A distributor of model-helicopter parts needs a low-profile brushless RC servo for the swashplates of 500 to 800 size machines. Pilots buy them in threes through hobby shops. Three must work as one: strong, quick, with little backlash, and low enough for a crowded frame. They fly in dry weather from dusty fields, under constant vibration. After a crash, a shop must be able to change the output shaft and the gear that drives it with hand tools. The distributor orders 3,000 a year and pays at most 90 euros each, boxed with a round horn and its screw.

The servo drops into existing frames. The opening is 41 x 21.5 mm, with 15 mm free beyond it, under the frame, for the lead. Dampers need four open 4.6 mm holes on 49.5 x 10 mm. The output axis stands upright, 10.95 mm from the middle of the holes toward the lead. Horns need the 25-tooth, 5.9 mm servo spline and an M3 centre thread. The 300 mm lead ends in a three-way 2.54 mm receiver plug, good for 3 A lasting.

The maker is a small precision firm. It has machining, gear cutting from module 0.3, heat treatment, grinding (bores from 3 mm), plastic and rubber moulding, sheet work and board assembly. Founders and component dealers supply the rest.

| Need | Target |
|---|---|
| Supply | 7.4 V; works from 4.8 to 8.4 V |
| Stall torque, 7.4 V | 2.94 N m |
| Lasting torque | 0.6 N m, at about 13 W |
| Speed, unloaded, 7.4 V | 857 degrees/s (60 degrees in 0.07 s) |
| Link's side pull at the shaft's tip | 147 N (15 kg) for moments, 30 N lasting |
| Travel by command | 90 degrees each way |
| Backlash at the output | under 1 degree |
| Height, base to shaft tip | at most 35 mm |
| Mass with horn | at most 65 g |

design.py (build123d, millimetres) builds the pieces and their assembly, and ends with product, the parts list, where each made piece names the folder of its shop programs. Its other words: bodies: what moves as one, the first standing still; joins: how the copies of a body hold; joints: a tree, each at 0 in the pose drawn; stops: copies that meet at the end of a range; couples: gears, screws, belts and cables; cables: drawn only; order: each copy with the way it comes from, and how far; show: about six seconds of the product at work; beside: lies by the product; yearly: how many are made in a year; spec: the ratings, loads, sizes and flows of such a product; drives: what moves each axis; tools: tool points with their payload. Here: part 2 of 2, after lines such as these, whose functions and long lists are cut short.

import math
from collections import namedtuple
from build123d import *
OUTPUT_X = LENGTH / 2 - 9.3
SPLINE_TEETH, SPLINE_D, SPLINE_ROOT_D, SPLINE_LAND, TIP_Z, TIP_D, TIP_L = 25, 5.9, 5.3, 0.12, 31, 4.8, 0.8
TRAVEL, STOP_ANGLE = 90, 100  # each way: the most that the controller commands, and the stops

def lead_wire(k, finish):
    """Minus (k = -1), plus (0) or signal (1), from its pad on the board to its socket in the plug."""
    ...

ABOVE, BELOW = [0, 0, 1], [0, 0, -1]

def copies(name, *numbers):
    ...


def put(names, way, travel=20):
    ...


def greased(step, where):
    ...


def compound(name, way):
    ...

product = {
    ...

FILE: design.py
    # Rails: VBAT, 4.8 to 8.4 V, from the receiver's pack through plug, 22 AWG lead, J1, 10 A fuse F1 and shunt R1; 3.3 V, 50 mA, from regulator U2.
    # Motor: half bridges Q1 to Q6 with gate drivers U4 to U6, through its three phase pins in the board.
    # Current: amplifier U3 on the shunt trips U1's comparator at 9 A, which ends each pulse, also at 8.4 V and in a reversal.
    # U1 allows 9 A for 0.3 s and then holds the mean square to 1.8 A, moving or stalled, within the 3 A that the plug bears for good.
    # Heat and supply: thermistor TH1 beside the motor's can and divider R3, R4 go to U1, which lowers the limit from 80 C.
    # Hall sensors: 3.3 V and three inputs of U1, through five pins.
    # Potentiometer: 3.3 V, ground and an analogue input of U1, through three pins. Command and bus: the grey wire to U1.
    # No brake, fan or stop button: pulling the plug removes torque.
    "cables": [lead_wire(k, finish) for k, finish in ((-1, "black plastic"), (0, "black plastic"), (1, "#6e7074 plastic"))],
    "order": [
        {"put": ["Middle case-1"]},
        # The bushes are pressed in on a sizing mandrel, which keeps their bores
        greased(put(["Deck bush-1", "Journal bush-1"], ABOVE), "the journal bush's bore and both flanges"),
        put(["Bearing outer ring-1", "Bearing inner ring-1"], ABOVE),
        {"group": "motor", "steps": [{"put": ["Motor stator-1", "Motor rotor-1"]}, put(["Motor pinion-1"], ABOVE, 5)]},
        put(["@motor"], BELOW),
        put(copies("Motor screw", 1, 2), ABOVE),
        put(["Potentiometer-1", "Potentiometer shaft-1"], BELOW),
        put(copies("Potentiometer screw", 1, 2), BELOW),
        compound("first", ABOVE),
        greased({"put": ["@first gear"], "path": [[2.5, 0, 0], [0, 0, 15]]}, "bore and teeth"),
        greased(put(["Centre pin-1"], ABOVE), "its free length"),  # pressed through a guide sleeve; the cover's bush then keeps it square
        compound("second", ABOVE),
        greased(put(["@second gear"], ABOVE), "journals and teeth"),
        put(["Thrust shim-1"], ABOVE),
        {"group": "output", "steps": [{"put": ["Output gear-1"]}, put(["Stop pin-1"], ABOVE), put(["Sensor coupling-1"], BELOW, 5)]},
        greased(put(["@output"], ABOVE), "teeth, and a film on journals and spline against rust"),
        compound("third", BELOW),  # hardening and the press close its bore, which is then honed back to size on a wire lap
        greased(put(["@third gear"], ABOVE), "bore and teeth"),
        {"group": "cover", "steps": [{"put": ["Upper case-1"]}, put(["Pin bush-1", "Journal bush-2"], BELOW),
                                     put(["Bearing outer ring-2", "Bearing inner ring-2"], BELOW)]},
        greased(put(["@cover"], ABOVE), "both bushes, and the gap round the output shaft"),
        # The lead comes threaded through the grommet and soldered to the board
        # The board goes straight onto its pegs and the eleven pins, which are then soldered from the open side.
        # Thermal paste joins the thermistor to the motor's can, and the bridge to the floor.
        put(["Control board-1"], BELOW, 10),
        put(["Grommet-1"], BELOW, 10),
        {"group": "tray", "steps": [{"put": ["Bottom case-1"]}, put(["Insulator-1"], ABOVE, 10)]},
        put(["@tray"], BELOW, 10),
        put(copies("Case screw", 1, 2, 3, 4), BELOW),
        put(["Plug-1", "Horn-1", "Horn screw-1"], ABOVE),
    ],
    "show": [{"move": {"output": angle}, "seconds": seconds} for angle, seconds in ((60, 0.8), (-60, 1.2), (0, 0.6), (TRAVEL, 1), (-TRAVEL, 1.6), (0, 0.8))],
    "beside": ["Horn-1", "Horn screw-1"],
    # 54 g, and 2 g for the horn with its screw; 13 W at the rated torque
    "spec": {"grams": 56, "volts": 7.4, "watts": 13, "loads": [
        {"joint": "output", "newton_metres": 2.94}, {"on": "Output gear-1", "newtons": 147, "way": [0, 1, 0], "at": [OUTPUT_X, 0, TIP_Z]}]},
}
